**Product**
A building kit for a pneumatic walking excavator: a digger on four legs, with wheels, a turning upper body and a bucket arm.

**Who and why**
- Sold online to builders from about 10 years up, and to adults.
- They want a large model that really works. We want no batteries, which complicate air freight.
- Leaks and broken pieces would be our main returns.

**Play**
- All power comes from the user's hand. Working pressure is 2.5 bar.
- Pumping takes at most 35 N. No powered movement needs more than 30 strokes from end to end.
- The arm raises, reaches and tips its bucket. One more controlled movement sets it apart.
- The bucket carries 50 g and scoops from the floor 300 mm from the centre of turn.
- With that load at full reach on any side, the model does not tip in its working stance.
- It stands steady with a 25 mm step under any one leg.
- It rolls when pushed and steers at least 10° each way.
- The upper body turns at least 150° each way.
- Each powered movement can be stopped anywhere and holds for a minute.

**Size and fit**
- At rest: within 450 mm wide, 550 mm long and 400 mm high. Mass at most 1.4 kg.
- Fits our customers' building system: 8 mm pitch, 4.9 mm round holes with 6.2 x 0.8 mm recesses, beams 7.4 x 7.8 mm, cross axles with 1.8 mm arms.
- Built and taken apart by hand, without tools or glue.
- Packs loose in our carton, 420 x 300 x 95 mm inside, and survives a 1 m drop.

**Business**
- 20,000 kits a year.
- Shop price about €130; factory cost at most €40.
- Meets EN 71. Indoor, dry use.

---

**How much air a hand can give**

The pump is a compromise between effort and patience. A 10 mm bore at 2.5 bar needs 78.5 mm² x 0.25 = 19.6 N, and the return spring adds about 6 N at the bottom of its 12 mm stroke: 26 N before ring drag. A 12 mm bore would need about 34 N, leaving almost nothing for drag.

The ring seals over 11.3 mm of the stroke, or 887 mm³, and about 95 mm³ stays under it at the bottom, in the plunger's hollow, the ring's groove and the ports. One stroke thus delivers (887 - 2.5 x 95) / 3.5 = 186 mm³ of air at working pressure. The longest cylinder, 12 mm bore by 48 mm stroke, takes 5,430 mm³, so 29 strokes, plus about five to fill half a metre of hose. An 8 mm pump with the same stroke and the same share of dead space would need about 46 for the cylinder alone.

**Legs that lift the whole machine**

The front legs set the cylinder bore. At the brief's 1.4 kg plus payload, with the arm forward, I put 60% of the weight on the front feet, or 4.3 N each. The foot pivot stands 97 mm out from the lift pivot, so each leg needs 0.41 N·m.

A 12 mm bore pushes 28.3 - 4.5 N of seal drag = 23.8 N. On its 17.5 mm lever that gives 0.42 N·m: no real margin at 1.4 kg, but about a fifth in hand at the estimated 1.15 kg. A 10 mm bore would give 0.26 N·m, too little even for the estimated 1.15 kg. When the body sinks, the front wheels take over from the feet and shorten the load's lever to 88 mm or less.

The rear cylinders have a 23 mm lever and give 0.55 N·m, against about 0.45 N·m with the loaded arm swung over one rear leg (6.6 N at 68.5 mm). The front pair uses 28 mm strokes and the rear pair 48 mm.

**Standing on a step without rocking**

Four separately locked legs would leave one in the air. I join the two front lift cylinders through tees to one valve, so they balance like a rocking axle. Each rear leg has its own valve and holds the machine in roll. It then stands on three points.

A rear wheel can rise 57 mm, and a front foot can drop 26 mm below its rest position. The feet turn freely between stops, so their soles lie flat.

**Swinging and steering**

A cylinder for each hip would add two more valves. Instead, one short cylinder turns the front left hip, and a long one between the front hips spreads them. Bevel gears and a shaft on each side carry the rear hips along at half the angle.

Scrubbing both front feet takes about 0.25 N·m (3.5 N each at the estimated 1.15 kg, at 121 mm, friction 0.3). The steering cylinder gives 0.36 N·m pulling on its shortest lever, 18 mm. The rear wheels use some of that margin, so steering is best done while rolling.

**Reaching the floor at 300 mm**

The fourth arm movement could tilt the bucket sideways, but that adds weight at the tip and no reach. I make the stick telescope by 48 mm. With the boom lowered and the tooth tips straight below the bucket's pivot, floor reach grows from about 263 to 340 mm.

At full reach the arm and payload need about 0.5 N·m at the boom foot. The cylinder gives 1.07 N·m there, on a 45 mm lever. The stick cylinder pulls 19.8 N on at least 17.7 mm, 0.35 N·m against about 0.2.

Telescope and bucket use 5.4 mm bores, slim enough to lie side by side. Drawing the telescope in gives 3.4 N against about 1 N of hanging weight. A runner under the slider bears on the stick's bottom beam, which spares the guide axles.

The bucket is tipped through a rocker and two links. It is weakest fully curled: about 28 N·mm, against some 17 for a load lying inside.

**One hose through the turntable**

If all nine valves sat above, ten hoses would twist together in the turntable. Five valves therefore sit on the chassis and one supply hose goes down to them. A rotary air joint would allow endless turning but adds a moving seal. A plain hose through an 18.8 mm bore, with a lug and rib that stop the turn at 174° each way, is cheaper.

The upper body turns by hand. A greased 24 x 2 O-ring, squeezed 15%, keeps it where it is left.

Each valve feeds one side of a cylinder and vents the other. Centred, it shuts both, and trapped air holds the load. The 4 x 2 silicone hoses stretch over 3.2 mm nipples, with slack at the joints.

**Many pieces, few kinds of tool**

At 20,000 kits a year, with beams and pins repeated many times in each, injection moulding suits every rigid plastic piece. Beams are ABS, from two plates with core pins and 0.6° draft, plus side cores where holes run crosswise; pockets between the holes avoid thick lumps. Indoor use needs no UV grade. Self-coloured plastic saves painting and its EN 71 migration tests; only the bought knob rivet is painted.

Pins, most axles and sliding pieces are acetal. Friction pins have a 4.86 mm shank with 4.98 mm ribs that grip a 4.9 mm hole. Gears and their shafts, valve rotors, the upright hip axles and the wheel axles are PA6-GF30, because they carry torque, standing weight or a hand's force.

Cylinder rods are cold-formed stainless wire. Tyres and seals are moulded rubber, and the pump diaphragm is cut from sheet. O-rings, rivet and hose stock are bought.

**What the factory closes and the builder builds**

A leak would come back as a return. Cylinders, valves and pump therefore arrive closed and leak-tested. The turntable comes welded.

The builder makes the chassis with its valves and turntable, then hangs the hips and legs, wheels included. The upper body follows with its pump, valves, cab and panels, and the arm comes last. Hoses are laid as each section is built, and every lever is tried at the end. A faulty air unit is replaced whole, by pulling its pins or axles and its hoses.

**Check against the brief**

*Air:* hand power only, at 2.5 bar: met. The longest movement takes about 34 strokes at full pressure, against 30: missed by calculation. The plunger's hollow must be filled and the pump's stroke lengthened. Effort is about 26 N, which leaves 9 N for ring drag: to be tested. Stopping anywhere and holding for a minute: to be tested.

*Arm:* four controlled movements and 340 mm floor reach: met. The 50 g payload has margin at the boom, stick and curled bucket on estimated masses; slider friction and the joints are to be tested. Hung from the tooth tips, 50 g can stall the curled bucket.

*Stability:* full reach moves the centre of mass about 45 mm, and the nearest support line is 65 mm away in the working stance: met on estimated masses. In a narrow stance at full lock there is no margin, so the legs must be spread first. The 25 mm step is met by leg travel.

*Turning and rolling:* the upper body turns 174°: met. To roll, the spread cylinder is shut and the front legs are raised until their wheels carry the model; how freely it runs is to be tested. A hip can turn 13.7° inward before it meets the chassis, so 10° steering is met in travel. Parallel wheels at 10° need the spread cylinder opened 1.7 mm, hence both levers. Force while standing: to be tested.

*Size:* about 380 x 470 x 355 mm over the hoses, and about 1.15 kg: met. The longest rigid piece is about 122 mm and the tyres are 81.6 mm across, so each fits the carton. Packing and the drop: to be tested.

*Building system and hand assembly:* the interface sizes are met, except that frames and slider are 7.5 mm thick with 0.65 mm recesses, and some cylinder eyes 7 to 7.3 mm with 0.4 to 0.55 mm recesses, which still take the same pins. Before their moulds are cut, will the buyer accept these thinner pieces, or must they go to 7.8 mm with 0.8 mm recesses, whose thin rims are harder to fill and may need more gates? At 7.8 mm the telescope cylinder's eyes would run into the L-beams beside them, so the two slim cylinders would also need more room. Grip over repeated building is to be tested. *EN 71:* missed as long as a hard push on the pump can blow a hose off; the rest is to be tested.

*Cost:* the repeated beams, unpainted plastic, hand-turned upper body and snapped cylinder caps serve the aim. That the kit stays within €40 isn't shown: it has to be worked out from quotes for moulds, pieces, air units and packing.

There is no relief valve; well above working pressure a hose lifts off, and its loose end can hit a child's eye. Before release the pump's outlet needs a small relief valve that opens above 2.5 bar but well before a hose lets go, at the price of one more seal that can leak. Still to be worked out are the pressure at which a hose lets go, the valve's seat and spring, and room for it beside the pump. Whether the hoses also hold when someone leans on a shut cylinder is to be tested.

Some weak spots stay open. The rear legs have no stop of their own at the bottom and can run on to the belly frame, so they need one before release. A hard push on the pump dips the tail; how far has still to be worked out. The bucket's back wall is slotted to let the arm's nose pass, so fine loads stay in only while it is curled. With the stick level, the curled bucket's floor still slopes about 20° toward the teeth, so sand is best carried with the stick pointing down. First samples must prove the cap's strain as it snaps on, the long pins' narrow catch, the grip of smooth axles, and the moulding gates beside running faces on the plunger, valve rotor and slim piston. The elbow connector's mould also has a delicate upright shut-off.

design.py (build123d, millimetres) builds the pieces and their assembly, and ends with product, the parts list, where each made piece names the folder of its shop programs. Its other words: bodies: what moves as one, the first standing still; joins: how the copies of a body hold; joints: a tree, each at 0 in the pose drawn; stops: copies that meet at the end of a range; loops: pins that close a linkage; couples: gears, screws, belts and cables; springs: their two ends; cables: drawn only; order: each copy with the way it comes from, and how far; show: about six seconds of the product at work; digs: goes into the ground; yearly: how many are made in a year; spec: the ratings, loads, sizes and flows of such a product; drives: what moves each axis; tools: tool points with their payload. Part 1 of 3:

FILE: design.py
"""Pneumatic walking excavator, a construction kit. Forward is -y, the machine's left is +x."""
from collections import defaultdict, namedtuple
from contextlib import contextmanager
from functools import cache
from math import acos, atan2, cos, degrees, hypot, pi, radians, sin, tan

from build123d import *


# The pin-and-beam standard: 8 mm module, 4.9 pin hole with a 6.2 x 0.8 recess, 7.4 x 7.8 beam, cross axle
M = 8
BEAM_W, BEAM_T, THIN_T = 7.4, 7.8, 3.8
HOLE_D, RECESS_D, RECESS_DEPTH = 4.9, 6.2, 0.8
LOW_T = 7.5  # frames and the slider: the rims of their recesses are lower, so that they fill
LAND = BEAM_T / 2 - RECESS_DEPTH  # from the middle of a hole to the floor of its recess
PIN_D, PIN_BORE, PIN_SLIT, COLLAR_D, COLLAR_W = 4.86, 3.1, 1.1, 6, 0.7
LIP_D, LIP_W, RIDGE_D = 5.5, 2.8, 5.2  # two narrow lips, which the slit lets sink into a hole; a lower ridge holds the middle beam of three until the third traps it
RIB_D, RIB_START = 4.98, 1.5  # every pin is a friction pin: behind each lip a rib, from so far before the hole's middle, presses on the hole
AXLE_D, AXLE_ARM, AXLE_END = 4.7, 1.8, 0.1
GRIP_D, GRIP_ARM = 4.62, 1.82  # a cross hole at its tightest
TUBE_D = 7.2  # bushes, joiners and sockets
POCKET, POCKET_DEPTH = [(0, 1), (0.85, 2.6), (-0.85, 2.6)], 2.4
DRAFT, WALL = 0.6, 1.5
COVE_R = 0.8  # half a wall, in the inside corners of bucket, panels and turntable
HOSE_D, HOSE_GRIP, NIPPLE_D, NIPPLE_BORE, NIPPLE_L, TEE_ARM = 4, 3.8, 3.2, 1.3, 6, 7.5  # 4 x 2 silicone hose

HIP_Z, DECK_Z, BELLY_Z, FLOOR_Z = 12, 15, 10, 17  # levels, in modules
SWING, SLEW = 34, 7
BOOM_RISE, STICK_DROOP, BUCKET_TIP = 23, 5, 6
CAB_RAKE = 16

# Wheels
TYRE_D, TYRE_W, TYRE_WALL, TREAD_DEPTH, TREAD_BLOCKS = 81.6, 38, 2.4, 1.4, 20
RIM_D, RIM_W, RIM_BAND, BEAD_W = 43, 26, 1.2, 3

# Bevel gears and turntable
GEAR_MODULE, PINION_TEETH, WHEEL_TEETH, PRESSURE_ANGLE, BACKLASH = 1.1, 12, 24, 25, 0.24
RING_TEETH, RING_D, RING_BASE_D, HUB_D, HUB_FLANGE_D = 60, 62, 58, 24, 30
DRAG_RING, DRAG_CORD, DRAG_GAP = 24, 2, 1.7  # a greased O-ring under the hub's flange, squeezed 15%, brakes the slew
HUB_SPIGOT_D, RING_PLAY = 22, 0.24
STOP_TRACK, STOP_DEPTH, STOP_ANGLE = (15, 20), 2.2, 6  # a lug under the ring runs in a track of the base, up to a rib as wide as itself
RING_BASE_PINS = [(x, y) for x in (-1, 1) for y in (-3, 3)]
RING_PINS = [(x, y) for x in (-2, 2) for y in (-2, 2)]

# Air cylinders; lengths are measured from the base eye
# Ring and rod seal are greased lip seals; drag is the friction of both, in newtons
# The base eye is thinner than a beam, so that the rims of its recesses fill
Bore = namedtuple("Bore", "d outside eye neck cap rod spigot press groove cup grip drag stud")
FAT = Bore(d=12, outside=15.4, eye=7.3, neck=14.2, cap=16.2, rod=4.5, spigot=3, press=0.04, groove=8.2, cup=0.85, grip=0.2, drag=4.5, stud=0.7)
SLIM = Bore(d=5.4, outside=7.6, eye=7, neck=7.5, cap=9.1, rod=2.2, spigot=1.5, press=0.02, groove=3, cup=0.55, grip=0.12, drag=1.4, stud=0.45)
Ram = namedtuple("Ram", "bore floor stroke closed")
RAMS = {"Short": Ram(FAT, 5.9, 28, 56), "Long": Ram(FAT, 9, 48, 80), "Slim": Ram(SLIM, 9, 48, 80)}
PISTON_L, PISTON_BOSS, SEAL_T, SEAL_SQUEEZE, CAP_SKIRT, EYE_NECK, SPIGOT_L = 6.4, 0.8, 1.6, 0.3, 7, 12, 5
STUD_D, STUD_BACK, PORT_IN, PISTON_FLOOR = 3.4, 3.6, 1, 1.1
RELIEF, RELIEF_L, LEAD_IN_L, MOUTH_CHAMFER, ROD_CHAMFER = 0.12, 2.1, 0.7, 0.2, (0.2, 0.5)  # the mouth leads the ring in and eases it past the head port
GROOVE_Z, GROOVE_W, RING_W, RING_GRIP = 2.7, 2.2, 1.8, 0.08  # the groove lies where neither lip reaches a port
RING_LIP, RING_FLAT, RING_WAIST, RING_WEB = 0.27, 0.3, 0.15, 0.9  # the lips stand so far beyond the bore, and bend back
SEAL_LIP_T, SEAL_LIP_Z, SEAL_CUP_W, SEAL_CUP_DEPTH = 0.8, (0.7, 1), 0.8, 1.1

# Lever valve: a chambered seal, shut in a pocket of the rotor, turns on three ports
VALVE_R, VALVE_ROOM, VALVE_UNDER, VALVE_SEAT, VALVE_RIM, VALVE_TOP, VALVE_EAR = 11, 9.5, -8.4, -4.6, 2.5, 4, 2
PORT_R, PORT_ANGLE, PORT_Z, VALVE_THROW, ROTOR_T, ROTOR_ARM, ROTOR_PIVOT, ROTOR_PLAY = 6, 60, -6.5, 30, 1.5, 4.7, 4, 0.15
VALVE_SEAL_T, VALVE_SQUEEZE, VALVE_SEAL_W, VALVE_SEAL_ANGLE, CHAMBER_W, SEAL_PLAY, VENT_GAP = 1.6, 0.4, 4.2, 158, 2, 0.25, 0.45
POCKET_ANGLE, THRUST_WALL, THRUST_ANGLE = 190, (6.5, 7.9), 200  # over the pocket's walls; the wall that carries the seal's push to the cover's rim
LEVER_SOCKET, HANDLE_SOLID = 16, 13
LEVER_ROOT, LEVER_L, LEVER_BALL, HANDLE_L = 12, 26, 7.6, 34

# Hand pump; heights are measured from its ears
PUMP_D, PUMP_BORE, PUMP_FOOT, PUMP_TOP, PUMP_STROKE, PUMP_STEM, PUMP_PISTON = 13.4, 10, 9, 30, 12, 4.7, 6
PUMP_OFFSET = (4, 11)  # from the middle of its mount
PUMP_RING, PUMP_CORD, PUMP_CAP, DIAPHRAGM_D, DIAPHRAGM_T, DIAPHRAGM_SQUEEZE = 7.5, 1.5, 2, 9, 1.2, 0.28
SPRING_D, SPRING_WIRE, SPRING_COILS, SPRING_FITTED, SPRING_FREE = 6.8, 0.5, 8, 20, 28
KNOB_W, KNOB_H, KNOB_RECESS_D = 12, 10, 4
KNOB_SPIGOT_D, KNOB_SPIGOT_L = 4.4, 8
RIVET_D, RIVET_GRIP, RIVET_HEAD, RIVET_Z = 1.4, 9, (2.45, 0.84), 5  # an aluminium rivet across knob and spigot takes the spring's push
RIVET_HOLE, RIVET_PRESS = RIVET_D + 0.1, 0.012  # it passes the knob and is tight in the spigot

# Boom, in modules along its upper part from the stick pivot
KNEE, KNEE_BEND, TOP_CHORD_END, TOP_CHORD_SLOPE, TOP_CHORD_BEND, BOOM_FOOT_HOLE = (15, 0), 41, (15, 2), 3.5, 46, 11
BOOM_LUG = (14, -1)

# Bucket, in millimetres from its pivot
BUCKET_W, BUCKET_WALL, BUCKET_TEETH, TOOTH_PITCH, TOOTH_L, TOOTH_W = 72, 1.6, 7, 10.6, 7, 6
BUCKET_LIP, BUCKET_CROWN, BUCKET_BROW, BUCKET_HEEL = (-11, -16), (9, 3.8), (24.6, -10), (25.2, -37)
BUCKET_RIB_W, BUCKET_RIB_H, BUCKET_RIBS = 3, 0.6, [TOOTH_PITCH * (k - (BUCKET_TEETH - 1) / 2) for k in range(BUCKET_TEETH)]
BUCKET_RIM_W, BUCKET_RIM_H, BUCKET_STEP, BUCKET_BEAD = 4, 0.5, (3, 13), (2, 4.5)  # the band along the mouth's sides, its step up the front, and the bead along the lip
BUCKET_CHANNEL_W, BUCKET_CHANNEL_END, BUCKET_FORK_W, BUCKET_GROOVE_W, BUCKET_EYES = 33, 20.6, 8.2, 5.4, (0, 2 * M)

# Panels
PANEL_H, PANEL_BULGE, PANEL_END_HOLE = 23.4, 11.7, (-13, 4.6)

X, Y, Z = Vector(1, 0, 0), Vector(0, 1, 0), Vector(0, 0, 1)


def polar(origin, length, angle):
    return origin[0] + length * cos(radians(angle)), origin[1] + length * sin(radians(angle))


def bearing(a, b):
    return degrees(atan2(b[1] - a[1], b[0] - a[0]))


def meet(a, from_a, b, from_b):
    """The point at these distances from a and b, left of the line from a to b."""
    span = hypot(b[0] - a[0], b[1] - a[1])
    return polar(a, from_a, bearing(a, b) + degrees(acos((from_a**2 + span**2 - from_b**2) / (2 * from_a * span))))


def low_chord(hole):
    return polar(KNEE, hole, -KNEE_BEND)


def top_chord(hole):
    """Holes of the boom's top chord: up to 0 on its upper part, from 1 on its lower part."""
    if hole <= 0:
        return polar(TOP_CHORD_END, hole, TOP_CHORD_SLOPE)
    return polar(polar(TOP_CHORD_END, 1, -TOP_CHORD_BEND / 2), hole - 1, -TOP_CHORD_BEND)


def row(a, b):
    """The lattice points from a to b."""
    steps = max(abs(b[0] - a[0]), abs(b[1] - a[1]))
    return [(a[0] + (b[0] - a[0]) * k // steps, a[1] + (b[1] - a[1]) * k // steps) for k in range(steps + 1)]


# Flat elements, in modules: their bars, round holes, cross holes, and side holes with the way that each one's core draws
Plan = namedtuple("Plan", "bars rounds crosses sides thick", defaults=((), (), BEAM_T))


def bent(*corners, crosses=(), thick=BEAM_T):
    bars = list(zip(corners, corners[1:]))
    return Plan(bars, sorted({p for bar in bars for p in row(*bar)} - set(crosses)), crosses, (), thick)


def alternating(*corners, thick=BEAM_T):
    """Face holes and side holes in turn; the corners run anticlockwise."""
    bars = list(zip(corners, corners[1:]))
    sides = [(p, ((b[1] > a[1]) - (b[1] < a[1]), (b[0] < a[0]) - (b[0] > a[0]))) for a, b in bars for p in row(a, b)[1::2]]
    return Plan(bars, sorted({p for bar in bars for p in row(*bar)[::2]}), (), sides, thick)


PLANS = {
    **{f"Beam {n}": bent((0, 0), (n - 1, 0)) for n in (2, 3, 4, 5, 6, 7, 9, 11, 13, 15)},
    **{f"Cross-hole beam {n}": alternating((0, 0), (n - 1, 0)) for n in (3, 5, 7, 9, 11, 13)},
    **{f"Frame 5x{n}": alternating((0, 0), (n - 1, 0), (n - 1, 4), (0, 4), (0, 0), thick=LOW_T) for n in (7, 9, 11)},
    **{f"Axle beam {n}": bent((0, 0), (n - 1, 0), crosses=[(n - 1, 0)]) for n in (3, 5)},
    "L-beam 2x4": bent((3, 0), (0, 0), (0, 1), crosses=[(3, 0)]),
    "Axle L-beam": bent((3, 0), (0, 0), (0, 1), crosses=[(3, 0), (0, 1)]),
    "L-beam 3x5": bent((4, 0), (0, 0), (0, 2), crosses=[(4, 0)]),
    "Square beam": bent((0, 0), (2, 0), (2, 2), (0, 2), (0, 0), crosses=[(1, 2), (2, 2)]),
    "T-beam": Plan([((-1, 0), (1, 0)), ((0, 0), (0, 1))], [(-1, 0), (0, 0), (1, 0), (0, 1)]),
    "Corner plate": Plan([((2, 0), (0, 0)), ((0, 0), (0, 1)), ((0, 1), (2, 0))], [(1, 0), (2, 0)], [(0, 0), (0, 1)]),
    "Foot": Plan([((-2, -1), (-2, 1)), ((2, -1), (2, 1)), ((-2, 0), (2, 0))], row((-2, -1), (-2, 1)) + row((2, -1), (2, 1)), (), [(p, (0, -1)) for p in row((-1, 0), (1, 0))]),
    "Link": bent((0, 0), (2, 0), crosses=[(0, 0)], thick=THIN_T),
    "Rocker": bent((3, 0), (0, 0), (0, 2), crosses=[(3, 0), (0, 2)], thick=THIN_T),
    "Quarter oval": Plan([((4, 0), (0, 0)), ((0, 0), (0, 2)), ((0, 2), (1, 2))], row((0, 0), (4, 0)) + [(0, 1), (0, 2)], [(1, 2)]),
    "Slider": Plan([((3, 1), (16, 1)), ((3, 1), (3, 3)), ((3, 3), (4, 3)), ((14, 1), (14, 2)), ((16, 1), (17, 0))],
                   [(4, 1), *row((6, 1), (16, 1)), (3, 2), (3, 3), (4, 3), (14, 2)], [(3, 1), (5, 1), (17, 0)], thick=LOW_T),
    "Knee plate": Plan([((11, 0), KNEE), (KNEE, low_chord(3)), ((BOOM_LUG[0], 0), BOOM_LUG), (KNEE, TOP_CHORD_END), (top_chord(-1), top_chord(0)), (top_chord(0), top_chord(1)), (top_chord(1), top_chord(3))],
                       [*row((11, 0), (14, 0)), *map(low_chord, range(4)), (KNEE[0], 1), *map(top_chord, range(4))], [BOOM_LUG, top_chord(-1)]),
}
# Cross blocks: the kind of each hole along the block; round holes and keys (cross holes too) lie square to the first
BLOCKS = {"Cross block 2": ("cross", "round"), "Cross block 3": ("cross", "round", "round"), "Double cross block": ("cross", "round", "cross"),
          "Key block 2": ("cross", "key"), "Key block 3": ("cross", "round", "key")}
# Round pockets (x, y, diameter in millimetres) that core out what would be solid
CORINGS = {"Corner plate": [(6, 5.8, 3.4)], "Slider": [(132, 4, 3)]}
RUNNER, RUNNER_PLAY = (3, 14), 0.1  # under the slider
HOUSING_HOLES, HOUSING_SLOT, HOUSING_END = [(2, 0), (2, 2), (12, 0), (13, 0), (12, 2), (13, 2)], (3, 11), 13
HOUSING_RIB_T, HOUSING_CROSS_RIB = 1, 10.5
PANEL_PINS = {3: 0, 7: 2, 11: 3, 13: 3}  # a panel's length, and how far its two pins lie from its middle
SIDE_PANEL_HOLES, SIDE_PANEL_EDGE_HOLES = (-4, -2, 0, 2, 4), (-2, 0, 2)


def mm(*points):
    return [tuple(M * v for v in p) for p in points]


# ---------------------------------------------------------------- features that the pieces share
def turned(profile):
    """A solid of revolution about z, from (radius, z) points."""
    with BuildPart() as part:
        with BuildSketch(Plane.XZ):
            Polygon(*profile, align=None)
        revolve(axis=Axis.Z)
    return part.part


def coved(profile, corners):
    """The same, with these points of the profile rounded."""
    with BuildPart() as part:
        with BuildSketch(Plane.XZ) as section:
            Polygon(*profile, align=None)
            fillet([section.vertices().sort_by_distance(point)[0] for point in corners], COVE_R)
        revolve(axis=Axis.Z)
    return part.part


def shell_core(sketch, depth):
    """The core of a shell, from z = 0 up to depth, with draft, and rounded in every corner."""
    with BuildPart() as part:
        extrude(sketch, amount=depth, dir=Z, taper=DRAFT)
        fillet(part.edges() - part.edges().group_by(Axis.Z)[0], COVE_R)
    return part.part


def juts(solid, edge):
    """Whether this edge is an outside corner of the solid, and more than a slight kink."""
    a, b = (face.normal_at(edge @ 0.5) for face in solid.faces() if edge in face.edges())
    return a.get_angle(b) > 35 and not solid.is_inside(edge @ 0.5 + (a - b) * 0.1)


def lean(depth):
    return depth * tan(radians(DRAFT))


def pin_hole_profile(reach=BEAM_T / 2 + 0.2):
    """The standard pin hole along z, with a recess at each mouth; reach is how far the upper one runs."""
    r, big = HOLE_D / 2, RECESS_D / 2
    return [(0, -M / 2 - 0.1), (big + lean(1), -M / 2 - 0.1), (big, -LAND), (r + lean(LAND), -LAND), (r, 0),
            (r + lean(LAND), LAND), (big, LAND), (big + lean(reach - LAND), reach), (0, reach)]


@cache
def pin_hole(*reach):
    return turned(pin_hole_profile(*reach))


def side_core(length=M):
    """The bore of a side hole, widening toward -y."""
    with BuildPart() as part:
        with Locations(Location((0, M / 2, 0), (90, 0, 0))):
            Cone(HOLE_D / 2, HOLE_D / 2 + lean(length), length, align=(Align.CENTER, Align.CENTER, Align.MIN))
    return part.part


def side_hole_places(shape):
    return [Location((*mm(p)[0], 0), (0, 0, bearing((0, 0), way) + 90)) for p, way in PLANS[shape].sides]


@cache
def side_hole():
    """A pin hole along y that one side core forms from -y; its recesses are notches through the beam."""
    with BuildPart() as part:
        add(side_core())
        for way in (1, -1):
            with BuildSketch(Plane.XY.offset(way * M / 2)):
                with Locations((0, LAND + 0.6), (0, -LAND - 0.6)):
                    Rectangle(RECESS_D + 2 * lean(M / 2), 1.2 + 2 * lean(M / 2))
            extrude(amount=-way * M / 2, taper=DRAFT)
    return part.part


def cross(d, arm):
    with BuildSketch() as sketch:
        Rectangle(d + 1, arm)
        Rectangle(arm, d + 1)
        Circle(d / 2, mode=Mode.INTERSECT)
    return sketch.sketch


@cache
def socket(depth=M, tight=M):
    """A cross hole from z = 0 down to -depth, which has narrowed to its gripping size at the depth tight."""
    with BuildPart() as part:
        for z in (0, -depth):
            with BuildSketch(Plane.XY.offset(z)):
                add(cross(GRIP_D + 2 * lean(tight + z), GRIP_ARM + 2 * lean(tight + z)))
        loft(ruled=True)
    return part.part


@cache
def cross_hole(length=M):
    """A through cross hole along z, tightest in its middle."""
    with BuildPart() as part:
        with Locations(Pos(0, 0, length / 2), Pos(0, 0, -length / 2) * Rot(180, 0, 0)):
            add(socket(length / 2, length / 2))
    return part.part


@cache
def pockets():
    """The four little cores between two holes that lie along x."""
    with BuildPart() as part:
        for way in (1, -1):
            with BuildSketch(Plane.XY.offset(way * M / 2)):
                with Locations(Rot(0, 0, 0), Rot(0, 0, 180)):
                    Polygon(*POCKET, align=None)
            extrude(amount=-way * POCKET_DEPTH, taper=DRAFT)
    return part.part


def outline(bars, width=BEAM_W):
    with BuildSketch() as sketch:
        for a, b in (mm(*bar) for bar in bars):
            with Locations(((a[0] + b[0]) / 2, (a[1] + b[1]) / 2)):
                SlotCenterToCenter(hypot(b[0] - a[0], b[1] - a[1]), width, rotation=bearing(a, b))
    return sketch.sketch


def slab(sketch, up, down=None):
    """The sketch raised and sunk from the parting plane, with draft both ways."""
    face = sketch.faces()[0]
    with BuildPart() as part:
        for way, height in ((Z, up), (-Z, up if down is None else down)):
            extrude(Face(face.outer_wire()), amount=height, dir=way, taper=DRAFT)
        for window in face.inner_wires():
            for way, height in ((Z, up), (-Z, up if down is None else down)):
                extrude(Face(window), amount=height + 0.1, dir=way, taper=-DRAFT, mode=Mode.SUBTRACT)
    return part.part


def along_x(x=0, y=0, z=0, way=1):
    """Lays a feature's z along +x or -x."""
    return Location((x, y, z), (0, 90 * way, 0))


def nipple(length=NIPPLE_L):
    return turned([(0, 0), (NIPPLE_D / 2 + lean(length), 0), (NIPPLE_D / 2, length - 0.3), (NIPPLE_D / 2 - 0.2, length), (0, length)])


# ---------------------------------------------------------------- beams, frames and blocks
def liftarm(shape, sketch=None):
    plan = PLANS[shape]
    holes = [*plan.rounds, *plan.crosses]
    gaps = [Location((M * (a[0] + b[0]) / 2, M * (a[1] + b[1]) / 2, 0), (0, 0, bearing(a, b)))
            for a in plan.rounds for b in plan.rounds if a < b and abs(hypot(b[0] - a[0], b[1] - a[1]) - 1) < 1e-6]
    with BuildPart() as part:
        add(slab(sketch or outline(plan.bars), plan.thick / 2))
        with Locations(*mm(*plan.rounds)):
            add(pin_hole(), mode=Mode.SUBTRACT)
        if plan.crosses:
            with Locations(*mm(*plan.crosses)):
                add(cross_hole(), mode=Mode.SUBTRACT)
        if plan.sides:
            with Locations(*side_hole_places(shape)):
                add(side_hole(), mode=Mode.SUBTRACT)
        elif plan.thick > THIN_T and len(plan.rounds) > len(holes) / 2:
            with Locations(*gaps):
                add(pockets(), mode=Mode.SUBTRACT)
        for x, y, d in CORINGS.get(shape, ()):
            for way in (1, -1):
                with BuildSketch(Plane.XY.offset(way * BEAM_T / 2)):
                    with Locations((x, y)):
                        Circle(d / 2)
                extrude(amount=-way * (BEAM_T - WALL) / 2, taper=DRAFT, mode=Mode.SUBTRACT)
    return part.part


@cache
def make_beam_2():
    return liftarm("Beam 2")


@cache
def make_beam_3():
    return liftarm("Beam 3")


@cache
def make_beam_4():
    return liftarm("Beam 4")


@cache
def make_beam_5():
    return liftarm("Beam 5")


@cache
def make_beam_6():
    return liftarm("Beam 6")


@cache
def make_beam_7():
    return liftarm("Beam 7")


@cache
def make_beam_9():
    return liftarm("Beam 9")


@cache
def make_beam_11():
    return liftarm("Beam 11")


@cache
def make_beam_13():
    return liftarm("Beam 13")


@cache
def make_beam_15():
    return liftarm("Beam 15")


@cache
def make_cross_hole_beam_3():
    return liftarm("Cross-hole beam 3")


@cache
def make_cross_hole_beam_5():
    return liftarm("Cross-hole beam 5")


@cache
def make_cross_hole_beam_7():
    return liftarm("Cross-hole beam 7")


@cache
def make_cross_hole_beam_9():
    return liftarm("Cross-hole beam 9")


@cache
def make_cross_hole_beam_11():
    return liftarm("Cross-hole beam 11")


@cache
def make_cross_hole_beam_13():
    return liftarm("Cross-hole beam 13")


@cache
def make_frame_5x7():
    return liftarm("Frame 5x7")


@cache
def make_frame_5x9():
    return liftarm("Frame 5x9")


@cache
def make_frame_5x11():
    return liftarm("Frame 5x11")


@cache
def make_axle_beam_3():
    return liftarm("Axle beam 3")


@cache
def make_axle_beam_5():
    return liftarm("Axle beam 5")


@cache
def make_l_beam_2x4():
    return liftarm("L-beam 2x4")


@cache
def make_axle_l_beam():
    return liftarm("Axle L-beam")


@cache
def make_l_beam_3x5():
    return liftarm("L-beam 3x5")


@cache
def make_square_beam():
    return liftarm("Square beam")


@cache
def make_t_beam():
    return liftarm("T-beam")


@cache
def make_foot():
    return liftarm("Foot")


@cache
def make_link():
    return liftarm("Link")


@cache
def make_rocker():
    return liftarm("Rocker")


@cache
def make_knee_plate():
    return liftarm("Knee plate")


@cache
def make_corner_plate():
    corners = mm(*[a for a, _ in PLANS["Corner plate"].bars])
    with BuildSketch() as plan:
        Polygon(*corners[::-1], align=None)
        offset(amount=BEAM_W / 2)
    return liftarm("Corner plate", plan.sketch)


@cache
def make_slider():
    """Its runner slides on the stick's bottom beam, which takes the bucket's weight off the guide axles."""
    with BuildSketch() as plan:
        add(outline(PLANS["Slider"].bars))
        add(rectangle(RUNNER[0] * M, BEAM_W / 2 + RUNNER_PLAY, RUNNER[1] * M, M))
    return liftarm("Slider", plan.sketch)


@cache
def make_quarter_oval():
    with BuildSketch() as plan:
        with BuildLine():
            Polyline(*mm((1, 2), (0, 2), (0, 0), (4, 0)))
            TangentArc(*mm((1, 2), (4, 0)), tangent=(1, 0))
        make_face()
        offset(amount=BEAM_W / 2)
        with BuildLine():
            Polyline(*mm((1.5, 1.7), (1.4, 1.45), (0.55, 1.45), (0.55, 0.5), (3.6, 0.5)))
            RadiusArc(*mm((3.6, 0.5), (1.5, 1.7)), -3.2 * M)
        make_face(mode=Mode.SUBTRACT)
    return liftarm("Quarter oval", plan.sketch)


def block(shape):
    """Cross holes along z, round holes and keys along y; each end is round about its own hole."""
    kinds = BLOCKS[shape]
    last = len(kinds) - 1
    with BuildPart() as part:
        add(slab(outline([((0, 0), (last + (kinds[-1] != "cross"), 0))]), BEAM_T / 2))
        if kinds[-1] != "cross":
            with BuildSketch(Plane.XZ):
                with Locations(((last - 1) * M / 2, 0)):
                    SlotCenterToCenter((last + 1) * M, BEAM_W)
            extrude(amount=M, both=True, mode=Mode.INTERSECT)
        for k, kind in enumerate(kinds):
            with Locations(Location((k * M, 0, 0), (90 * (kind != "cross"), 0, 0))):
                add(pin_hole() if kind == "round" else cross_hole(), mode=Mode.SUBTRACT)
    return part.part


@cache
def make_cross_block_2():
    return block("Cross block 2")


@cache
def make_cross_block_3():
    return block("Cross block 3")


@cache
def make_double_cross_block():
    return block("Double cross block")


@cache
def make_key_block_2():
    return block("Key block 2")


@cache
def make_key_block_3():
    return block("Key block 3")


@cache
def make_stick_housing():
    """One cheek of the telescope: a ribbed channel with a long slot for the slider's guide axles."""
    (start, end), edge = HOUSING_SLOT, BEAM_W / 2 - 0.2
    with BuildSketch() as plan:
        with Locations(((2 + HOUSING_END) * M / 2, M)):
            RectangleRounded((HOUSING_END - 2) * M + BEAM_W + 0.1, 2 * (M + edge), 3)
        with Locations(((start + end) * M / 2, M)):
            SlotCenterToCenter((end - start) * M, HOLE_D, mode=Mode.SUBTRACT)
    with BuildPart() as part:
        add(slab(plan.sketch, BEAM_T / 2))
        for way in (1, -1):
            with BuildSketch(Plane.XY.offset(way * BEAM_T / 2)):
                with Locations(((start + end) * M / 2, 1), ((start + end) * M / 2, 2 * M - 1)):
                    Rectangle((end - start) * M + 7, 6)
                with Locations(((start + end) * M / 2, 1)):
                    Rectangle((end - start) * M + 7, HOUSING_RIB_T, mode=Mode.SUBTRACT)
                with Locations((HOUSING_CROSS_RIB * M, 2 * M - 1)):
                    Rectangle(HOUSING_RIB_T, 6, mode=Mode.SUBTRACT)
                with Locations(((HOUSING_END - 0.5) * M, M)):
                    Rectangle(12, 7)
            extrude(amount=-way * (BEAM_T - WALL) / 2, taper=DRAFT, mode=Mode.SUBTRACT)
            with BuildSketch(Plane.XY.offset(way * BEAM_T / 2)):  # the outer recesses open to the edge
                with Locations(*[(x, y + (edge if y else -edge)) for x, y in mm(*HOUSING_HOLES)]):
                    Rectangle(3, 3)
            extrude(amount=-way * RECESS_DEPTH, mode=Mode.SUBTRACT)
        with Locations(*mm(*HOUSING_HOLES, (2, 1))):
            add(pin_hole(), mode=Mode.SUBTRACT)
    return part.part


# ---------------------------------------------------------------- pins, axles and connectors
def collar(x):
    return [(PIN_D / 2, x - COLLAR_W), (COLLAR_D / 2, x - COLLAR_W), (COLLAR_D / 2, x + COLLAR_W), (PIN_D / 2, x + COLLAR_W)]


def shank(start, end, middle):
    return [(PIN_BORE / 2, start), (PIN_D / 2, start), *collar(middle), (PIN_D / 2, end), (PIN_BORE / 2, end)]


def lip(hole, way=1, d=LIP_D):
    """A friction rib, and a lip that springs out into the far recess of the hole at this place: a ramp of 46 degrees holds, one of 40 leads in."""
    root, start, back, tip = PIN_D / 2, hole - way * RIB_START, hole + way * LAND, hole + way * (M / 2 - AXLE_END)
    return [(root - 0.4, start), (RIB_D / 2, start), (RIB_D / 2, back + way * 0.05), (d / 2, back + way * 0.3), (root - 0.1, tip), (root - 0.4, tip)]


# A pin's half section as (radius, x), its lips, and its slits as (middle, length)
PINS = {"Pin": (shank(AXLE_END - M, M - AXLE_END, 0), [lip(M / 2), lip(-M / 2, -1)], [(-M, 12), (M, 12)]),
        "Long pin": (shank(AXLE_END - 1.5 * M, 1.5 * M - AXLE_END, -M / 2), [lip(M), lip(-M, -1), lip(0, d=RIDGE_D)], [(-1.5 * M, 12), (1.5 * M, 11), (1.6, 7.4)]),
        "Axle pin": ([(0, 0.1), (COLLAR_D / 2, 0.1), *shank(0, M - AXLE_END, 0)[4:], (PIN_BORE / 2, 1.2), (0, 1.2)], [lip(M / 2)], [(M, 12)])}


def pin(profile, lips, slits, revolved=turned):
    with BuildPart() as part:
        with Locations(along_x()):
            for section in lips:
                add(revolved(section))
        Box(4 * M, M, LIP_W, mode=Mode.INTERSECT)
        with Locations(along_x()):
            add(revolved(profile))
        for x, length in slits:
            with Locations((x, 0, 0)):
                Box(length, PIN_SLIT, M, mode=Mode.SUBTRACT)
    return part.part


@cache
def make_pin():
    return pin(*PINS["Pin"])


@cache
def make_long_pin():
    return pin(*PINS["Long pin"])


def shaft(start, end):
    """A cross axle along x, with a lead-in at each end."""
    with BuildPart() as part:
        with BuildSketch(Plane.YZ.offset(start)):
            add(cross(AXLE_D, AXLE_ARM))
        extrude(amount=end - start)
        with Locations(along_x()):
            add(turned([(0, start), (AXLE_D / 2 - 0.5, start), (AXLE_D / 2 + 0.5, start + 1), (AXLE_D / 2 + 0.5, end - 1), (AXLE_D / 2 - 0.5, end), (0, end)]), mode=Mode.INTERSECT)
    return part.part


def pin_stem():
    return shaft(AXLE_END - M, 0.8)


@cache
def make_axle_pin():
    with BuildPart() as part:
        add(pin(*PINS["Axle pin"]))
        add(pin_stem())
    return part.part


def cross_axle(modules):
    return shaft(AXLE_END - modules * M / 2, modules * M / 2 - AXLE_END)


def stop_axle(modules):
    """Its head, at -x, sinks into the recess of a hole."""
    with BuildPart() as part:
        add(cross_axle(modules))
        with Locations(along_x(-modules * M / 2 + 0.4)):
            Cylinder(COLLAR_D / 2, 0.8)
    return part.part


@cache
def make_axle_2():
    return cross_axle(2)


@cache
def make_axle_3():
    return cross_axle(3)


@cache
def make_axle_4():
    return cross_axle(4)


@cache
def make_axle_5():
    return cross_axle(5)


@cache
def make_axle_6():
    return cross_axle(6)


@cache
def make_axle_8():
    return cross_axle(8)


@cache
def make_axle_9():
    return cross_axle(9)


@cache
def make_stop_axle_2():
    return stop_axle(2)


@cache
def make_stop_axle_3():
    return stop_axle(3)


@cache
def make_stop_axle_7():
    return stop_axle(7)


def sleeve(length, waist):
    with BuildSketch() as plan:
        Circle(TUBE_D / 2)
    with BuildPart() as part:
        add(slab(plan.sketch, length / 2))
        if waist:
            add(turned([(TUBE_D / 2 - 0.35, -waist / 2), (TUBE_D, -waist / 2 - 2), (TUBE_D, waist / 2 + 2), (TUBE_D / 2 - 0.35, waist / 2)]), mode=Mode.SUBTRACT)
        add(cross_hole(length + 0.2), mode=Mode.SUBTRACT)
    return part.part


@cache
def make_bush():
    return sleeve(BEAM_T, 4.6)


@cache
def make_half_bush():
    return sleeve(THIN_T, 0)


def joiner(modules):
    """A tube along z with a socket in each end."""
    end = modules * M / 2 - AXLE_END
    with BuildSketch() as plan:
        Circle(TUBE_D / 2 + 0.1)
    with BuildPart() as part:
        add(slab(plan.sketch, end))
        with Locations(Pos(0, 0, end + AXLE_END), Pos(0, 0, -end - AXLE_END) * Rot(180, 0, 0)):
            add(socket(end + AXLE_END), mode=Mode.SUBTRACT)
    return part.part


@cache
def make_joiner_2():
    return joiner(2)


@cache
def make_joiner_3():
    return joiner(3)


def eye(thick=BEAM_T):
    with BuildSketch() as plan:
        Circle(BEAM_W / 2)
    return slab(plan.sketch, thick / 2)


def connector(hole, angles):
    """An eye about z with a socket at each of these angles."""
    with BuildPart() as part:
        add(eye())
        with Locations(*[Rot(0, 0, angle) * along_x() for angle in angles]):
            Cylinder(TUBE_D / 2, 1.5 * M - AXLE_END, align=(Align.CENTER, Align.CENTER, Align.MIN))
        with Locations(*[Rot(0, 0, angle) * along_x(1.5 * M) for angle in angles]):
            add(socket(), mode=Mode.SUBTRACT)
        add(hole, mode=Mode.SUBTRACT)
    return part.part


@cache
def make_pin_connector():
    return connector(pin_hole(), [0])


@cache
def make_axle_connector():
    return connector(cross_hole(), [0])


@cache
def make_straight_connector():
    return connector(cross_hole(), [0, 180])


def elbow_window(way):
    """Half the length of the slanted socket, opened toward +z or -z."""
    middle = polar((0, 0), M - way * M / 4, 180 + CAB_RAKE)
    with BuildPart() as part:
        for height, width in ((0, GRIP_D + 0.2), (1.6, 2 * M)):
            with BuildSketch(Plane.XY.offset(way * height)):
                with Locations(middle):
                    Rectangle(M / 2, width, rotation=CAB_RAKE)
            extrude(amount=way * (M / 2 - height))
    return part.part


@cache
def make_elbow_connector():
    """The slanted socket is open to each side in turn, so that it needs no side core"""
    with BuildPart() as part:
        add(connector(cross_hole(), [0, 180 + CAB_RAKE]))
        for way in (1, -1):
            add(elbow_window(way), mode=Mode.SUBTRACT)
    return part.part


@cache
def make_ball_lever():
    """Along x from its socket's mouth."""
    with BuildPart() as part:
        with Locations(along_x()):
            add(turned([(0, 0), (TUBE_D / 2, 0), (TUBE_D / 2, 15), (3.3, 15.5), (3.3, 17), (2.6, 18), (2.6, LEVER_L - LEVER_BALL / 2), (0, LEVER_L - LEVER_BALL / 2)]))
        with Locations((LEVER_L - LEVER_BALL / 2, 0, 0)):
            Sphere(LEVER_BALL / 2, rotation=(0, 90, 0))
        with Locations(along_x(way=-1)):
            add(socket(LEVER_SOCKET), mode=Mode.SUBTRACT)
        with Locations(along_x(LEVER_SOCKET)):
            Cone(1.15, 1.15 - lean(M), LEVER_L - LEVER_SOCKET - 2.6, align=(Align.CENTER, Align.CENTER, Align.MIN), mode=Mode.SUBTRACT)
    return part.part


def tee_lever(length):
    with BuildPart() as part:
        with Locations(along_x()):
            add(turned([(0, 0), (TUBE_D / 2, 0), (TUBE_D / 2, length - 11), (2, length - 9), (2, length - 2), (0, length - 2)]))
        with Locations(Location((length - 2.2, 0, 0), (90, 0, 0))):
            add(turned([(0, -6), (1.7, -6), (2.2, -5.4), (2.2, 5.4), (1.7, 6), (0, 6)]))
        with Locations(along_x(way=-1)):
            add(socket(length - HANDLE_SOLID), mode=Mode.SUBTRACT)
    return part.part


@cache
def make_tee_lever():
    return tee_lever(HANDLE_L)


@cache
def make_short_tee_lever():
    return tee_lever(LEVER_L)


@cache
def make_beacon():
    """A solid dome over a socket, along z from the socket's mouth."""
    with BuildPart() as part:
        with BuildSketch(Plane.XZ):
            with BuildLine():
                Polyline((0, 10), (0, 0), (3.5, 0), (3.4, 6.6))
                RadiusArc((3.4, 6.6), (0, 10), -3.4)
            make_face()
        revolve(axis=Axis.Z)
        with Locations(Rot(180, 0, 0)):
            add(socket(), mode=Mode.SUBTRACT)
    return part.part


@cache
def make_mirror():
    """A framed plate, face toward +z, hung from a cross stem along +x."""
    with BuildSketch() as plan:
        with Locations((-2, 0)):
            Rectangle(16, 15.6)
    with BuildPart() as part:
        add(slab(plan.sketch, 1.6))
        with BuildSketch(Plane.XY.offset(1.6)):
            with Locations((-2, 0)):
                Rectangle(13, 12.6)
            with Locations((-5, 0)):
                Circle(1.6, mode=Mode.SUBTRACT)
        extrude(amount=-1, mode=Mode.SUBTRACT)
        with Locations((4, 0, 0)):
            Box(M, BEAM_W, M, mode=Mode.SUBTRACT)
        add(shaft(-1, M - AXLE_END))
    return part.part


# ---------------------------------------------------------------- panels; z points outward, y up
def rectangle(x0, y0, x1, y1):
    with BuildSketch() as sketch:
        with Locations(((x0 + x1) / 2, (y0 + y1) / 2)):
            Rectangle(x1 - x0, y1 - y0)
    return sketch.sketch


def quarter_round(length, inset):
    """The body of a curved panel, or with an inset the room behind it."""
    half, top = length * M / 2 - 0.2 - inset, BEAM_W / 2 - inset
    foot = BEAM_W / 2 - PANEL_H
    with BuildPart() as part:
        if inset:
            with BuildSketch(Plane.XY.offset(-M / 2)):
                add(rectangle(-half, foot + inset, half, top))
            extrude(amount=2 * M, taper=DRAFT)
        else:
            add(slab(rectangle(-half, foot, half, top), 2 * M, BEAM_T / 2))
        with BuildSketch(Plane.YZ):
            with Locations((foot, 0)):
                Ellipse(PANEL_H + 0.4 - inset, PANEL_BULGE - inset)
            with Locations((foot, -M / 2)):
                Rectangle(2 * (PANEL_H + 0.4 - inset), M)
        extrude(amount=half + 1, both=True, mode=Mode.INTERSECT)
    return part.part


def curved_panel(length):
    pins = mm(*{(-PANEL_PINS[length], 0), (PANEL_PINS[length], 0)})
    with BuildPart() as room:
        add(quarter_round(length, WALL))
        fillet(room.edges() - room.edges().group_by(Axis.Z)[0], COVE_R)
        with Locations(*[(x, y, -M / 2) for x, y in pins]):
            Cone(4.1, 4.1 + lean(2 * M), 2 * M, align=(Align.CENTER, Align.CENTER, Align.MIN), mode=Mode.SUBTRACT)
    with BuildPart() as part:
        add(quarter_round(length, 0))
        add(room.part, mode=Mode.SUBTRACT)
        with Locations(*pins):
            add(pin_hole(PANEL_BULGE), mode=Mode.SUBTRACT)
        with Locations(*[along_x(way * (length * M / 2 - 1), *PANEL_END_HOLE) for way in (1, -1)]):
            Cylinder(HOLE_D / 2, 4, mode=Mode.SUBTRACT)
    return part.part


@cache
def make_curved_panel_3():
    return curved_panel(3)


@cache
def make_curved_panel_7():
    return curved_panel(7)


@cache
def make_curved_panel_11():
    return curved_panel(11)


def trim_rail(length):
    half, rim, face, end_wall = length * M / 2 - 0.2, M / 2, 1.5 * M - 0.3, WALL + 0.7
    pins = mm((-PANEL_PINS[length], 0), (PANEL_PINS[length], 0))
    inner, outer, room = PANEL_PINS[length] * M - BEAM_W / 2, PANEL_PINS[length] * M + BEAM_W / 2, BEAM_W - 2.4
    with BuildPart() as part:
        with BuildSketch(Plane.XY.offset(rim)):
            Rectangle(2 * half, BEAM_W + 0.2)
        extrude(amount=face - rim, taper=DRAFT)
        fillet(part.edges().group_by(Axis.Z)[-1].filter_by(Axis.Y), BEAM_W / 2)
        for start, end in ((-inner, inner), (outer, half - end_wall), (end_wall - half, -outer)):
            core = shell_core(rectangle(start, -room / 2, end, room / 2), face - rim - WALL)
            with Locations((0, 0, rim)):
                add(core, mode=Mode.SUBTRACT)
        with Locations(*[(x, y, 0.05) for x, y in pins]):
            Cone(TUBE_D / 2 - lean(M), TUBE_D / 2, M - 0.1)
        with Locations(*[Location((x, y, -M / 2), (180, 0, 0)) for x, y in pins]):
            add(socket(face + M / 2 - WALL), mode=Mode.SUBTRACT)
    return part.part


@cache
def make_trim_rail_7():
    return trim_rail(7)


@cache
def make_trim_rail_13():
    return trim_rail(13)


@cache
def make_side_panel():
    """The smooth cheek of a front leg: a row of face holes, and edge holes for the beam above it."""
    edge, skin = BEAM_W / 2, 1.2
    with BuildSketch() as plan:
        add(rectangle(-5 * M - edge, -edge, 5 * M + edge, edge))
        add(rectangle(-3 * M - edge, 0, 3 * M + edge, M + edge))
    with BuildSketch() as inside:
        add(plan.sketch)
        offset(amount=-skin, kind=Kind.INTERSECTION)
        with Locations(*[(M * x, M + 0.1) for x in SIDE_PANEL_EDGE_HOLES]):  # a block round each edge hole
            Rectangle(BEAM_W - 2 * lean(BEAM_T - skin), 2 * LAND + 0.2 - 2 * lean(BEAM_T - skin), mode=Mode.SUBTRACT)
    core = shell_core(inside.sketch, BEAM_T - skin)
    with BuildPart() as room:
        with Locations((0, 0, -BEAM_T / 2)):
            add(core)
        with Locations(*[(M * x, 0) for x in SIDE_PANEL_HOLES]):
            Cone(4.1, 4.1 + lean(M), M, mode=Mode.SUBTRACT)
    with BuildPart() as part:
        add(slab(plan.sketch, BEAM_T / 2))
        add(room.part, mode=Mode.SUBTRACT)
        with Locations(*[(M * x, 0) for x in SIDE_PANEL_HOLES]):
            add(pin_hole(), mode=Mode.SUBTRACT)
        with Locations(*[Location((M * x, M, 0), (-90, 0, 0)) for x in SIDE_PANEL_EDGE_HOLES]):
            add(edge_hole(), mode=Mode.SUBTRACT)
    return part.part


def edge_hole():
    """A pin hole that one core forms from +z, with a recess at that mouth only."""
    r = HOLE_D / 2
    return turned([(0, -LAND - 0.2), (r, -LAND - 0.2), (r + lean(2 * LAND), LAND), (RECESS_D / 2, LAND), (RECESS_D / 2, M / 2), (0, M / 2)])


@cache
def make_right_fairing():
    """A tapered shell along x, on two pin holes at its wide end."""
    edge, tip = BEAM_W / 2, 4.5 * M
    with BuildSketch() as plan:
        Polygon((-edge, -edge), (tip - 3, -edge), (tip, -1), (tip, 4), (M, M + edge), (-edge, M + edge), align=None)
    with BuildSketch() as room:
        Polygon((edge + 0.4, WALL - edge), (tip - 3.6, WALL - edge), (tip - WALL, -0.4), (tip - WALL, 2.9), (M, M + edge - WALL), (edge + 0.4, M + edge - WALL), align=None)
    core = shell_core(room.sketch, BEAM_T / 2 + 0.5)
    with BuildPart() as part:
        add(slab(plan.sketch, BEAM_T / 2))
        with BuildSketch(Plane.XZ):
            Polygon((M, BEAM_T / 2), (tip + 1, 1.6), (tip + 1, M), (M, M), align=None)
        extrude(amount=2 * M, both=True, mode=Mode.SUBTRACT)
        with Locations((0, 0, -BEAM_T / 2)):
            add(core, mode=Mode.SUBTRACT)
        with Locations((0, 0), (0, M)):
            add(pin_hole(), mode=Mode.SUBTRACT)
        with Locations((1.6 * M, 2, BEAM_T / 2)):
            Cylinder(1.8, 1.8, mode=Mode.SUBTRACT)
    return part.part


@cache
def make_left_fairing():
    return mirror(make_right_fairing(), about=Plane.XZ)


# ---------------------------------------------------------------- bucket: x from its pivot to the link's hole, y up, z to the machine's right
def bucket_side(inset, drop=0):
    """The bucket's side view, grown inward by inset; drop carries it on past the mouth."""
    lip, heel = (BUCKET_LIP[0] + inset * 1.15, BUCKET_LIP[1]), (BUCKET_HEEL[0] - inset, BUCKET_HEEL[1])
    brow, crown = (BUCKET_BROW[0] - inset, BUCKET_BROW[1]), (BUCKET_CROWN[0], BUCKET_CROWN[1] - inset)
    shoulder = (-2.4 + inset * 0.9, -2 - inset * 0.5)
    with BuildSketch() as sketch:
        with BuildLine():
            ThreePointArc(shoulder, crown, brow)
            Polyline(brow, heel, *([(heel[0] + lean(drop), heel[1] - drop), (lip[0] - lean(drop), heel[1] - drop)] if drop else []), lip, shoulder)
        make_face()
    return sketch.sketch


def bucket_channel(inset):
    """The hollow in the bucket's back, where its ears lie."""
    with BuildPart() as part:
        with BuildSketch(Plane.XZ.offset(-M)):
            add(rectangle(-3 * M, -BUCKET_CHANNEL_W / 2 - inset, BUCKET_CHANNEL_END + inset, BUCKET_CHANNEL_W / 2 + inset))
        extrude(amount=1.5 * M + inset, taper=DRAFT)
        if not inset:
            fillet(part.edges().group_by(Axis.Y)[0], COVE_R)
    return part.part


def bucket_grooves(inset):
    """Two grooves across the right shoulder, along which the side core and the axles reach the ears"""
    r = BUCKET_GROOVE_W / 2 + inset
    with BuildPart() as part:
        for x in BUCKET_EYES:
            with BuildSketch(Plane((x, 0, BUCKET_CHANNEL_W / 2 - 2))):
                with BuildLine():
                    floor = CenterArc((0, 0), r, 185, 170)
                    Polyline(floor @ 1, polar(tuple(floor @ 1), M, 85), polar(tuple(floor @ 0), M, 95), floor @ 0)
                make_face()
            extrude(amount=BUCKET_W / 2, taper=-DRAFT)
    return part.part


def bucket_body(inset, drop=0):
    half = BUCKET_W / 2 - inset
    with BuildPart() as part:
        extrude(bucket_side(inset, drop), amount=half + 1, both=True)
        with BuildSketch(Plane.XZ.offset(-BUCKET_HEEL[1] + drop)):
            Rectangle(20 * M, 2 * (half + lean(drop)))
        extrude(amount=-10 * M - drop, taper=DRAFT, mode=Mode.INTERSECT)
        add(bucket_channel(inset), mode=Mode.SUBTRACT)
        add(bucket_grooves(inset), mode=Mode.SUBTRACT)
    return part.part


def bucket_room():
    """The bucket's inside, rounded where its walls meet."""
    with BuildPart() as part:
        add(bucket_body(BUCKET_WALL, M))
        fillet([edge for edge in part.edges() if juts(part.part, edge)], COVE_R)
    return part.part


def bucket_crown_ribs():
    """The ribs carry on from the brow over the crown."""
    with BuildPart() as part:
        with BuildSketch(Plane.XZ.offset(-BUCKET_BROW[1])):
            for z in BUCKET_RIBS:
                add(rectangle(BUCKET_CROWN[0], z - BUCKET_RIB_W / 2, 4 * M, z + BUCKET_RIB_W / 2))
        extrude(amount=-2 * M, taper=DRAFT)
        extrude(bucket_side(-BUCKET_RIB_H), amount=BUCKET_W, both=True, mode=Mode.INTERSECT)
        add(bucket_channel(0), mode=Mode.SUBTRACT)
        add(bucket_grooves(0), mode=Mode.SUBTRACT)
    return part.part


def bucket_rim():
    """A raised band along each side of the mouth, and a bead along the lip."""
    (x, y), (out, up), slope = BUCKET_HEEL, BUCKET_BEAD, bearing(BUCKET_HEEL, BUCKET_LIP)
    edge = polar(BUCKET_HEEL, BUCKET_RIM_W, slope - 90)
    with BuildPart() as part:
        with BuildSketch():
            Polygon(BUCKET_LIP, BUCKET_HEEL, edge, polar(BUCKET_LIP, BUCKET_RIM_W, slope - 90), align=None)
            add(rectangle(x - BUCKET_STEP[0], y, x, y + BUCKET_STEP[1]))
            add(bucket_side(0), mode=Mode.INTERSECT)
            with Locations(BUCKET_LIP):
                Polygon((-out, 0), (up - 1, 0), (up - 1, up), (1 - out, up), (0.1 - out, up - 1), align=None)
        extrude(amount=BUCKET_W, both=True)
        with BuildSketch(Plane.XZ.offset(-y)):
            Rectangle(20 * M, BUCKET_W + 2 * BUCKET_RIM_H)
        extrude(amount=-10 * M, taper=DRAFT, mode=Mode.INTERSECT)
    return part.part


def bucket_ears():
    """One block on the channel's floor, which the fork's slot parts into two ears."""
    r, floor = BEAM_W / 2, -M / 2 - 1
    with BuildPart() as part:
        with BuildSketch():
            add(outline([((BUCKET_EYES[0] / M, 0), (BUCKET_EYES[1] / M, 0))]))
            Polygon((-r - 0.1, floor), (BUCKET_CHANNEL_END + 0.5, floor), (BUCKET_CHANNEL_END + 0.5, -M / 2 + 1), (BUCKET_EYES[1] + r, 0), (-r, 0), align=None)
        extrude(amount=M, both=True)
        with BuildSketch(Plane.XZ.offset(-floor)):
            Rectangle(20 * M, BUCKET_FORK_W + 2 * THIN_T)
        extrude(amount=-2 * M, taper=DRAFT, mode=Mode.INTERSECT)
    return part.part


def bucket_teeth():
    """Seven ribs run down the front and end as teeth."""
    x, y = BUCKET_HEEL
    with BuildPart() as part:
        for z in BUCKET_RIBS:
            for height, width, inner, outer in ((y - TOOTH_L, TOOTH_W - 2.6, x - 0.4, x + 0.6), (y + 1.2, TOOTH_W, x - BUCKET_WALL + 0.1, x + 0.9)):
                with BuildSketch(Plane.XZ.offset(-height)):
                    add(rectangle(inner, z - width / 2, outer, z + width / 2))
            loft(ruled=True)
            for height, width, inner, outer in ((y + 0.5, 3.6, x - 1, x + 0.9), (BUCKET_BROW[1], BUCKET_RIB_W, BUCKET_BROW[0] - 1, BUCKET_BROW[0] + BUCKET_RIB_H)):
                with BuildSketch(Plane.XZ.offset(-height)):
                    add(rectangle(inner, z - width / 2, outer, z + width / 2))
            loft(ruled=True)
    return part.part


def bucket_fork():
    """The slot between the ears; behind the pivot it goes on down, to let the slider's nose pass as the bucket curls."""
    with BuildPart() as part:
        for front, depth in ((0, 3.5 * M), (BUCKET_CHANNEL_END, M)):
            with BuildSketch(Plane.XZ.offset(-M / 2)):
                add(rectangle(-3 * M, -BUCKET_FORK_W / 2, front, BUCKET_FORK_W / 2))
            extrude(amount=depth, taper=DRAFT)
    return part.part


def bucket_eyes(reach=2 * M):
    """The pivot's round hole and the links' cross hole, through both ears; they widen toward +z, where their cores draw."""
    with BuildPart() as part:
        with Locations((BUCKET_EYES[0], 0, -M)):
            Cone(HOLE_D / 2, HOLE_D / 2 + lean(reach), reach, align=(Align.CENTER, Align.CENTER, Align.MIN))
        with Locations((BUCKET_EYES[1], 0, reach - M)):
            add(socket(reach, reach))
    return part.part


@cache
def make_bucket():
    with BuildPart() as part:
        add(bucket_body(0))
        add(bucket_crown_ribs())
        add(bucket_rim())
        add(bucket_ears())
        add(bucket_room(), mode=Mode.SUBTRACT)
        add(bucket_teeth())
        add(bucket_fork(), mode=Mode.SUBTRACT)
        add(bucket_eyes(), mode=Mode.SUBTRACT)
    return part.part


# ---------------------------------------------------------------- wheels, gears and turntable, all about z
def tyre_section(inset):
    """The carcass from bead to bead: a round crown, round shoulders, and side walls that fall back to the rim."""
    crown, side = TYRE_D / 2 - inset, TYRE_W / 2 - max(inset - TREAD_DEPTH / 2, 0)
    bead = RIM_W / 2 - BEAD_W * (inset > TYRE_WALL)
    with BuildSketch(Plane.XZ) as sketch:
        with BuildLine():
            ThreePointArc((crown - 2.4, 6 - side), (crown, 0), (crown - 2.4, side - 6))
            for way in (1, -1):
                RadiusArc((crown - 2.4, way * (side - 6)), (30, way * side), -way * (crown - 31))
                Polyline((30, way * side), (RIM_D / 2 + 1.5, way * bead), (RIM_D / 2, way * bead), (RIM_D / 2, 0))
        make_face()
    return sketch.sketch


def tread_block(inner, outer, angle):
    """The tread between two distances from the tyre's middle, over that angle."""
    with BuildPart() as part:
        with BuildSketch(Plane.XZ):
            add(Plane.XZ.to_local_coords(tyre_section(0)))
            add(rectangle(31, inner, TYRE_D, outer), mode=Mode.INTERSECT)
        revolve(axis=Axis.Z, revolution_arc=angle)
    return part.part

@cache
def make_tyre():
    pitch = 360 / TREAD_BLOCKS
    with BuildPart() as tread:
        add(tread_block(0.8, 9, 0.76 * pitch))
        add(tread_block(9, TYRE_W, 0.5 * pitch))
    with BuildPart() as part:
        revolve(tyre_section(TREAD_DEPTH), axis=Axis.Z)
        with Locations(*[Rot(0, 0, pitch * (k + 0.1 + 0.4 * way)) * Rot(180 * way, 0, 0) for k in range(TREAD_BLOCKS) for way in (0, 1)]):
            add(tread.part)
        revolve(tyre_section(TREAD_DEPTH + TYRE_WALL), axis=Axis.Z, mode=Mode.SUBTRACT)
    return part.part


@cache
def make_rim():
    """The tyre's beads are stretched over the band in the middle and lie against its shoulders."""
    r, half, band = RIM_D / 2, RIM_W / 2, RIM_W / 2 - BEAD_W
    upper = [(0, M - AXLE_END), (TUBE_D / 2, M - AXLE_END), (TUBE_D / 2 + lean(M), WALL / 2), (r - 4.4, WALL / 2), (r - 4.2, 7), (r - 1.8, 7), (r - 1.6, half),
             (r, half), (r + 0.05, band), (r + RIM_BAND, band), (r + RIM_BAND + lean(band), 0)]
    with BuildPart() as part:
        add(turned([*upper, *[(a, -z) for a, z in upper[-2::-1]]]))
        with PolarLocations(M + 2, 6):
            add(eye())
        with PolarLocations(M + 2, 6):
            add(pin_hole(), mode=Mode.SUBTRACT)
        add(cross_hole(2 * M), mode=Mode.SUBTRACT)
        for way in (1, -1):
            with BuildSketch(Plane.XY.offset(way * 7)):
                with PolarLocations(r - 1.1 - WALL, 24):
                    Rectangle(1.2, 3)
            extrude(amount=-way * 2.8, mode=Mode.SUBTRACT)
    return part.part


def bevel_gear(teeth, mate, mount):
    """Straight involute bevel teeth toward an apex at z = mount, a quarter pitch off the cross hole so that any two mesh."""
    m, cone = GEAR_MODULE, atan2(teeth, mate)
    r, depth = m * teeth / 2, m * mate / 2
    back = r / cos(cone)
    base, involute = back * cos(radians(PRESSURE_ANGLE)), lambda a: tan(a) - a
    flank = []
    for rise in (-1.25 * m, -0.5 * m, 0.3 * m, 1.3 * m):
        half = (pi * m + BACKLASH) / (4 * back) + involute(acos(min(base / (back + rise), 1))) - involute(radians(PRESSURE_ANGLE))
        flank.append(((back + rise) * cos(half) - back, (back + rise) * sin(half)))
    with BuildPart() as gap:
        for size in (0.3, 1.7):
            with BuildSketch(Plane((r * size, 0, mount - depth * size), x_dir=(cos(cone), 0, sin(cone)), z_dir=(-sin(cone), 0, cos(cone)))):
                with BuildLine():
                    sides = [Spline(*[(u * size, way * v * size) for u, v in flank]) for way in (1, -1)]
                    Line(sides[0] @ 0, sides[1] @ 0)
                    Line(sides[0] @ 1, sides[1] @ 1)
                make_face()
        loft(ruled=True)
    tip_r, tip_depth, face = r + m * cos(cone), depth - m * sin(cone), BEAM_T / 2
    with BuildPart() as part:
        add(turned([(0, face), (tip_r * (mount - face) / tip_depth, face), (tip_r, mount - tip_depth), (tip_r + lean(BEAM_T), -face), (0, -face)]))
        with PolarLocations(0, teeth, start_angle=90 / teeth):
            add(gap.part, mode=Mode.SUBTRACT)
        with Locations((0, 0, M / 2)):
            add(socket(), mode=Mode.SUBTRACT)
        if teeth > mate:
            add(turned([(3.7, -face), (tip_r - WALL, -face), (tip_r - WALL - 0.1, -1.6), (6, 1.2), (3.8, 1.2)]), mode=Mode.SUBTRACT)
    return part.part


@cache
def make_mitre_gear():
    return bevel_gear(PINION_TEETH, PINION_TEETH, M)


@cache
def make_bevel_pinion():
    return bevel_gear(PINION_TEETH, WHEEL_TEETH, 1.5 * M)


@cache
def make_bevel_wheel():
    return bevel_gear(WHEEL_TEETH, PINION_TEETH, M)


def sector(inner, outer, angle):
    """A piece of a ring, over that angle about -x."""
    with BuildSketch() as sketch:
        Circle(outer)
        Circle(inner, mode=Mode.SUBTRACT)
        Polygon((0, 0), *[polar((0, 0), 2 * outer, 180 + angle * k / 4) for k in range(-2, 3)], align=None, mode=Mode.INTERSECT)
    return sketch.sketch


@cache
def make_turntable_base():
    """The ring slides on its top, and the hub's shoulder is seated there."""
    r, bore, face, top, (inner, outer) = RING_BASE_D / 2, HUB_SPIGOT_D / 2, BEAM_T / 2, M - BEAM_T / 2, STOP_TRACK
    floor, under = top - STOP_DEPTH, top - STOP_DEPTH - WALL
    hub_foot, groove, track = (bore + WALL + 0.1, under), [(outer + WALL + 0.5, top - WALL), (r - WALL - 0.1, top - WALL)], [(outer, floor), (inner, floor)]
    with BuildPart() as part:
        add(coved([(bore + 0.3, top), (bore, top - 0.3), (bore - lean(M), -face), (bore + WALL, -face), hub_foot, (outer + WALL, under), *groove,
                   (r - WALL, -face), (r + lean(M), -face), (r, top), (outer + 0.1, top), *track, (inner - 0.1, top)], [hub_foot, *groove, *track]))
        with BuildSketch(Plane.XY.offset(floor)):
            add(sector(inner - 0.5, outer + 0.5, STOP_ANGLE))
        extrude(amount=STOP_DEPTH - 0.2)
        with Locations(*mm(*RING_BASE_PINS)):
            Cone(4.1, 4.1 + lean(BEAM_T), BEAM_T)
            add(pin_hole(), mode=Mode.SUBTRACT)
    return part.part


@cache
def make_turntable_ring():
    r, face, pitch = RING_D / 2, BEAM_T / 2, 360 / RING_TEETH
    rim_foot = (r - 3.8, WALL - face)
    with BuildPart() as part:
        with BuildSketch(Plane.XY.offset(-face)):
            Polygon(*[polar((0, 0), r - drop, pitch * (k + turn)) for k in range(RING_TEETH) for drop, turn in ((2, -0.36), (0, -0.15), (0, 0.15), (2, 0.36))], align=None)
        extrude(amount=BEAM_T - 2)
        add(turned([(0, face - 2), (r - 2.2, face - 2), (r - 2.3, face), (0, face)]))
        add(coved([(0, -M / 2), ((HUB_D + RING_PLAY) / 2, -M / 2), ((HUB_D + RING_PLAY) / 2, WALL - face), rim_foot, (r - 3.7, M / 2), (0, M / 2)], [rim_foot]), mode=Mode.SUBTRACT)
        with BuildSketch(Plane.XY.offset(-face)):
            add(sector(STOP_TRACK[0] + 0.5, STOP_TRACK[1] - 0.5, STOP_ANGLE), rotation=180)
        extrude(amount=0.3 - STOP_DEPTH)
        with Locations(*mm(*RING_PINS)):
            Cone(4.1 + lean(BEAM_T), 4.1, BEAM_T)
            add(pin_hole(), mode=Mode.SUBTRACT)
    return part.part


@cache
def make_turntable_hub():
    """Its spigot is welded into the base until the shoulder seats, which sets the squeeze under the flange. z = 0 is the flange's underside"""
    r, spigot, shoulder = HUB_D / 2, HUB_SPIGOT_D / 2, -WALL - DRAG_GAP
    end, tip = shoulder - BEAM_T, spigot - lean(BEAM_T)
    with BuildPart() as part:
        add(turned([(tip - WALL + lean(WALL - end), WALL), (tip - WALL, end), (tip - 0.3, end), (tip, end + 0.5), (spigot, shoulder), (r - lean(-shoulder), shoulder), (r, 0), (HUB_FLANGE_D / 2, 0), (HUB_FLANGE_D / 2, WALL)]))
    return part.part


@cache
def make_drag_ring():
    return o_ring(DRAG_RING, DRAG_CORD)


# ---------------------------------------------------------------- air cylinders: x along the rod, nipples toward +y, eyes about z
def mouth(ram):
    return ram.floor + PISTON_L + ram.stroke


def ports(ram):
    """Where the base port and the head port lie along the barrel."""
    return ram.floor + PORT_IN, mouth(ram) - PORT_IN - 0.9


def nipple_tip(ram):
    return ram.bore.cap / 2 + NIPPLE_L


def rod_length(ram):
    """From shoulder to shoulder."""
    return ram.closed - EYE_NECK - ram.floor - PISTON_L
